We sell workholding to owners of small lathes whose spindles end in a screw thread. They buy plain-back chucks from us and have no way to mount them, so we need a threaded back plate to carry the chuck.

1. Volume is 3,000 a year, ordered in lots of a few hundred. Aim for 26 dollars or less each, ex works.
2. It mounts on a 1-3/4-8 UN right-hand spindle nose. Next to the shoulder the nose is plain, 44.45 mm across and 12.7 mm long. The flat shoulder is 70 mm across. The nose ends 35 mm ahead of the shoulder.
3. One stock item must serve plain-back chucks from 125 to 152 mm across. The 125 is the best seller: to DIN 6350, with a recess 95 mm across and 4 mm deep, and three M8 screws from behind on a 108 mm circle.
4. On the customer's own spindle the fitted chuck must run true within 0.03 mm, and again after each removal. Customers have a lathe, a drill press and ordinary tools, and accept an hour of fitting.
5. The heaviest cut is 2,000 N, acting 50 mm from the axis and 100 mm ahead of the plate. Cuts are forward only. Keep a margin of 3 on yield.
6. The chuck side may stand no more than 42 mm ahead of the shoulder. Outside a 90 mm circle, keep the first 18 mm ahead of the shoulder free for the headstock cover and screw heads.
7. Bar of 28 mm must pass through from the spindle.
8. Mass is 3 kg at most, since it is posted singly and screwed on by hand.
9. It must keep for a year in a dry store without rust, and have nothing that can catch a sleeve.

---

**What the cut does to the plate**

1. **Torque and tipping.** The cut gives 2,000 N × 0.050 m = 100 N m about the axis. With the chuck side 37 mm ahead of the shoulder, it also tips the plate with 2,000 × 0.137 = 274 N m at the shoulder. The flange, the hub and the thread each have to carry their share with a margin of 3.

**Who makes the last cut**

2. **The chuck side is left flat and undrilled.** A factory-cut spigot would need a stock item for each chuck, and it would carry the error between our fixture and the customer's spindle. If the customer turns the spigot on the spindle that will carry it, that error is cut away. We finish the spindle side only.

3. **The steel stays soft.** Ordinary tools must turn and drill it, so it is unhardened C45. A grey iron casting also cuts well and would waste less metal. But it needs a pattern, and a pore could open in the seat or thread after most of the work is done. Bar can be ordered by the lot.

**A flange and hub within 3 kg**

4. **One stepped piece.** A plain cylinder 152 across and 37 long, with the same bore, weighs about 4.8 kg and fills the space kept for screw heads. A separate flange fixed to a threaded hub adds a joint that can run out. A flange and hub in one piece weigh about 2.9 kg: 369 cm³ × 7.85 g/cm³.

5. **Length 37.** The nose reaches 35 from the shoulder. A truing cut of 0.5 on the chuck side still leaves the nose 1.5 below the surface, so it cannot touch the chuck.

6. **Flange 152 × 18.** The largest chuck sets the diameter, and sunk screw heads set the thickness. For the 125 chuck, the truing cut and a spigot 3.5 high leave 14 outside the spigot.
   - The cut then tips the chuck joint with 2,000 × 0.104 = 208 N m.
   - The most loaded of three screws pulls 2 × 208 / (3 × 0.054) = 2.57 kN.
   - It acts 13.5 outside the hub. On a strip taken as 30 wide and 14 thick, that is 34,700 / 980 = 35 MPa.
   - Normalised C45 in this bar size yields at about 275 MPa, so the margin is 7.8.
   - The M8 heads sink 8 into the back, which leaves 6 of steel under them. A head bears about 2 inside the wall of its 15 counterbore. If only the inner half of that wall, 23.6 long, holds the steel under the head, the pull bends it with 2,570 × 2 / (23.6 × 6² / 6) = 36 MPa, a margin of 7.6.
   - A 15 flange would leave 3 under the heads and a margin of 1.9. A 20 flange would bring the plate to 3.1 kg.

7. **Hub 81 across, 19 high.** Its flat face runs from 46.0 to 79.4, so it covers the 70 shoulder all round. A counterbore for an M8 cap head, 15 across on the 108 circle, clears the hub by 6. The hub also gives the jaws a grip for the second turning. At the relief, the cut bends it with at most 274,000 / 46,600 = 5.9 MPa.

**Centring on flanks, squaring on the shoulder**

8. **The register is a clearance.** It is 44.83 across, 0.38 over the plain nose. A close register would be a second centring face that competes with the thread flanks. The flanks centre the plate and the shoulder squares it.

9. **The nose must not bottom before the faces meet.** The register is 11 deep. If the thread's bevel began there, the 12.7 nose would hold the plate about 1.6 off the shoulder. An undercut relief, 46.3 across at its rounded bottom, carries the room on to 13 deep. It also gives the threading insert about 0.8 of air per side before the cut.

10. **Thread 1-3/4-8 UN-2B.** The minor diameter is 41.3 and the pitch diameter 42.54. Full crests run for 21.9, or 6.9 turns; the nose reaches about 6.6 of them. A 60 degree bevel at the entry leads the first thread in, and another at the exit leaves no thin edge as supplied. The thread runs right through, so bar passes.

11. **No locking screw.** The lead angle is atan(3.175 / (π × 42.54)) = 1.4 degrees, far below a friction angle of about 8.5 degrees. Forward cuts tighten the joint. The brief excludes reverse cuts. A lock would add holes and cost, and a screw pressed on the plain nose can push the plate off the flanks that centre it.

12. **Thread load.** At a friction of 0.15 and on the 70 shoulder, 100 N m draws the plate on with 100,000 / (4.2 + 4.35) = 11.7 kN; the bracket holds the levers of the flanks and the shoulder, in mm. If three turns carried this and all the tipping, the worst side would see (11,700 / (π × 44.45) + 4 × 274,000 / (π × 44.45²)) / (3 × 2.69) = 32 MPa of shear, about a fifth of the shear yield.

**Bar, forging and the price**

13. **Sawn bar.** A slug of 160 × 40 weighs 6.3 kg, so more than half of it becomes chips. A forging saves steel, but needs dies, removal of the web in its bore and a true grip turned on it. At 3,000 a year in small lots, bar is the simpler way to the price; larger numbers would favour forging.

**Making**

1. Saw normalised bar. The slug has 1.5 of stock on each face and 4 on the rim.
2. In one holding, drill through and turn the hub, flange back, seating face, register and relief. Cut the thread with a single-point insert in the same holding, so that the thread and seat share an axis.
3. Grip the hub in soft jaws with the seating face on their floor. Turn the chuck side, the rim and the exit bevel.
4. Face-grind the seating face and the flange back. The wheel cannot enter the 0.8 radius at the hub's root, so the ground back stops at a ring 83 across that stands 0.15 proud.
5. Deburr, and laser-mark the hub "Forward cuts only. No hard braking." Wash, oil and wrap, with a fitting sheet that opens with the same warning. Plating would close up the thread.
6. Check with a thread plug gauge and a master nose. Seating-face run-out is limited to 0.013.

The slug and the printed fitting sheet are the only bought parts. The customer supplies the chuck and its three M8 screws.

**Fitting by the customer**

1. Wipe the threads and both faces, oil the threads, screw the plate home and check shoulder contact with marking blue.
2. Turn the rim to the chuck's diameter and face the chuck side.
3. Turn the spigot to a push fit. For the 125 chuck, make it 3.5 high, so that it stays 0.5 short of the recess floor. Chamfer both edges of the recut rim by 0.5, and turn the bevel at the thread's exit out to 45 again, since facing leaves a thin edge there.
4. Unscrew the plate and drill three 9 mm holes. From the back, counterbore them 15 across and 8 deep with a piloted cutter, so that the screw heads sit flush, and deburr the edges. With 6 of steel under the heads, M8 × 16 screws enter the chuck by 10; use none shorter, and check that longer ones do not bottom. Fit the chuck, tighten the screws in turn, wipe the threads and both faces, screw the plate home again and check run-out.

**Check against the brief**

1. Volume and price: not costed. Bar without dies, two turning holdings and an undrilled chuck side serve the price, but the slug, turning and grinding must be quoted in lots of a few hundred, against 26 dollars, before release.
2. Spindle fit: met. The plain nose has room to 13 against 12.7, only 0.3 to spare, and the shoulder is covered out to its edge.
3. Chucks of 125 to 152: met for the 125, with 4 of metal outside the screw holes and 1 outside their counterbores. A 152 chuck matches the rim but leaves no stock to true it. Other chucks' recesses and screw circles must be checked one by one.
4. Run-out of 0.03 and repeatability: to be tested. Grinding follows the threading in another set-up, so squareness needs the master-nose check. One chip on the seat will spoil it, so the fitting sheet must have the threads and both faces wiped before every mounting.
5. Load with a margin of 3: met by calculation for the 125 chuck, at 7.6 in the flange and about 5 in the thread. A screw circle of 130 brings the flange to 5.2; wider circles are to be tested. In the heaviest cut, one side of the shoulder contact can unload. The joint resists tipping up to about 11.7 kN × 0.035 m = 410 N m against 274, which depends on friction and is also to be tested.
6. Room: met. The chuck side is at 37 against 42, the flange back is 19 ahead of the shoulder against 18, and the hub is 81 across against 90.
7. Bar of 28: met, with a 41.3 bore.
8. Mass: met, at about 2.9 kg against 3.
9. Rust in store: to be tested with the oil and wrap. Nothing to catch a sleeve: met as supplied, with a smooth round rim chamfered 1 on both edges. Once fitted, met by calculation for the 125 chuck: heads 8 high sit flush in counterbores 8 deep. Left on the flange's back, they would stand 8 proud, from 19 back to 11 ahead of the shoulder, where they could catch a sleeve or strike the cover. A counterbore 15 across leaves 62.5 − 54 − 7.5 = 1 of wall at the rim, so a chamfer of 1 there would leave a sharp edge. The recut rim's chamfers of 0.5 leave 0.5 of flat. The result is to be tested with the headstock cover in place, and so is the hour of fitting with three counterbores in it.

Two hazards stay open. Reverse cuts or hard braking can unscrew the plate and throw off the chuck; the hub and the fitting sheet warn against both, but nothing in the plate prevents it. The seller has still to say whether any customer's spindle brakes hard; if so, the plate needs a lock that doesn't push it off the flanks. The soft seating face can bruise and then needs stoning and a fresh run-out check. The model below is the plate as supplied, without the customer's spigot, holes and counterbores; the marking on the hub isn't drawn.

design.py (build123d, millimetres) builds the pieces and their assembly, and ends with product, the parts list, where each made piece names the folder of its shop programs. Its other words: bodies: what moves as one, the first standing still; order: each copy with the way it comes from, and how far; stands: false if it is held, hung or bolted down; mounted: what a wall, door or bench holds; part_of: the larger machine; yearly: how many are made in a year; spec: the ratings, loads, sizes and flows of such a product.

FILE: design.py
"""Semi-finished 6 in back plate, threaded 1-3/4-8, for plain-back lathe chucks of 125 to 152 mm.

The buyer turns the spigot and drills the screw holes to suit his chuck."""
from math import radians, tan

from build123d import *


MATERIAL = "steel C45"  # left soft for the buyer's cuts

FLANGE_D = 152
FLANGE_T = 18           # flat chuck side, with stock for the buyer's spigot and for sinking his screw heads in the back
HUB_D = 81
LENGTH = 37             # chuck side to the face that seats on the spindle's shoulder
RIM_CHAMFER = 1         # on both edges
HUB_CHAMFER = 0.8
ROOT_R = 0.8
RUN_OUT_D = 83          # narrow ring at the hub's root, where the ground back of the flange ends
RUN_OUT_H = 0.15

REGISTER_D = 44.83
REGISTER_DEPTH = 11     # to the edge of the thread relief
MOUTH_CHAMFER = 0.6

# Thread relief: it carries the register's room on, past the 1/2 in plain part of the nose, so that the hub seats
CLEAR_DEPTH = 13        # at the register's diameter or more
RELIEF_ANGLE = 30       # to the axis, undercut behind the register's edge
RELIEF_R = 0.4          # at its bottom
BEVEL_ANGLE = 60        # to the axis, at both ends of the thread

# Spindle thread 1-3/4-8 UN-2B to ASME B1.1, right hand; pitch diameter 42.54
PITCH = 25.4 / 8
THREAD_ANGLE = 60
MINOR_D = 41.3
ROOT_D = 44.6
ROOT_FLAT = 0.4
EXIT_D = 45             # mouth of the bevel on the chuck side, beyond the thread's root

THREAD_H = (ROOT_D - MINOR_D) / 2
ROOT_Z = FLANGE_T + RUN_OUT_H
REGISTER_Z = LENGTH - REGISTER_DEPTH
RELIEF_SLOPE, BEVEL_SLOPE = tan(radians(RELIEF_ANGLE)), tan(radians(BEVEL_ANGLE))
RELIEF_H = (CLEAR_DEPTH - REGISTER_DEPTH) / (1 / RELIEF_SLOPE + 1 / BEVEL_SLOPE)
RELIEF_D = REGISTER_D + 2 * RELIEF_H
RELIEF_Z = REGISTER_Z - RELIEF_H / RELIEF_SLOPE
ENTRY_Z = RELIEF_Z - (RELIEF_D - MINOR_D) / 2 / BEVEL_SLOPE  # the crests are full from here to EXIT_Z
EXIT_Z = (EXIT_D - MINOR_D) / 2 / BEVEL_SLOPE


def thread_groove():
    """One turn of the thread's groove, rising from z = 0."""
    depth = THREAD_H + 0.3
    mouth = ROOT_FLAT + 2 * depth * tan(radians(THREAD_ANGLE / 2))
    with BuildPart() as groove:
        with BuildLine() as path:
            Helix(PITCH, PITCH, ROOT_D / 2)
        with BuildSketch(Plane.XZ):
            with Locations((ROOT_D / 2 - depth / 2, 0)):
                Trapezoid(mouth, depth, 90 - THREAD_ANGLE / 2, rotation=-90)
        sweep(path=path.line, is_frenet=True)
    return groove.part


def make_back_plate():
    """Axis along z, chuck side on z = 0."""
    groove = thread_groove()
    with BuildPart() as plate:
        with BuildSketch(Plane.XZ) as section:
            with BuildLine():
                Polyline((EXIT_D / 2, 0), (FLANGE_D / 2, 0), (FLANGE_D / 2, FLANGE_T),
                         (RUN_OUT_D / 2, FLANGE_T), (RUN_OUT_D / 2, ROOT_Z), (HUB_D / 2, ROOT_Z),
                         (HUB_D / 2, LENGTH), (REGISTER_D / 2, LENGTH), (REGISTER_D / 2, REGISTER_Z),
                         (RELIEF_D / 2, RELIEF_Z), (MINOR_D / 2, ENTRY_Z), (MINOR_D / 2, EXIT_Z), close=True)
            make_face()

            def corner(d, z):
                return section.vertices().sort_by_distance((d / 2, z))[0]

            chamfer([corner(FLANGE_D, 0), corner(FLANGE_D, FLANGE_T)], RIM_CHAMFER)
            chamfer(corner(HUB_D, LENGTH), HUB_CHAMFER)
            chamfer(corner(REGISTER_D, LENGTH), MOUTH_CHAMFER)
            fillet(corner(HUB_D, ROOT_Z), ROOT_R)
            fillet(corner(RELIEF_D, RELIEF_Z), RELIEF_R)
        revolve(axis=Axis.Z)
        for turn in range(-1, int(REGISTER_Z / PITCH) + 1):
            add(Pos(Z=turn * PITCH) * groove, mode=Mode.SUBTRACT)
    return plate.part


AXIS_HEIGHT = FLANGE_D / 2
CLOCKING = 80           # of the thread's start, about the axis

if __name__ == "__main__":
    assembly = Compound(children=[
        Location((0, FLANGE_T, AXIS_HEIGHT), (90, 0, CLOCKING)) * make_back_plate(),  # Back plate-1
    ])

SEAT = [0, FLANGE_T - LENGTH, AXIS_HEIGHT]
CUT_RADIUS, CUT_OVERHANG = 50, 100  # heaviest cut: from the axis, and ahead of the flange

product = {
    "name": "Threaded lathe chuck back plate",
    "yearly": 3000,
    "part_of": "lathe",
    "pieces": {"Back plate": {"folder": "back_plate", "material": MATERIAL, "finish": "steel"}},  # bright, oiled
    "bodies": {"plate": ["Back plate-1"]},
    "order": [{"put": ["Back plate-1"]}],
    "stands": False,
    # It screws about 7 turns onto the spindle, up to the shoulder, and turns with it, in forward cuts only.
    "mounted": ["Back plate-1"],  # held by the lathe's spindle, not by a wall or bench
    "spec": {
        "size": [FLANGE_D, LENGTH, FLANGE_D],
        "grams": 2900,
        "mates": [["Back plate-1", "1-3/4-8 UN", SEAT, [0, -1, 0]]],
        # A forward cut pushes the work up at the tool, which tightens the thread.
        # The force reaches the flange through the chuck and its screws
        "loads": [{"on": "Back plate-1", "newtons": 2000, "way": [0, 0, 1],
                   "at": [CUT_RADIUS, FLANGE_T + CUT_OVERHANG, AXIS_HEIGHT]}],
    },
}
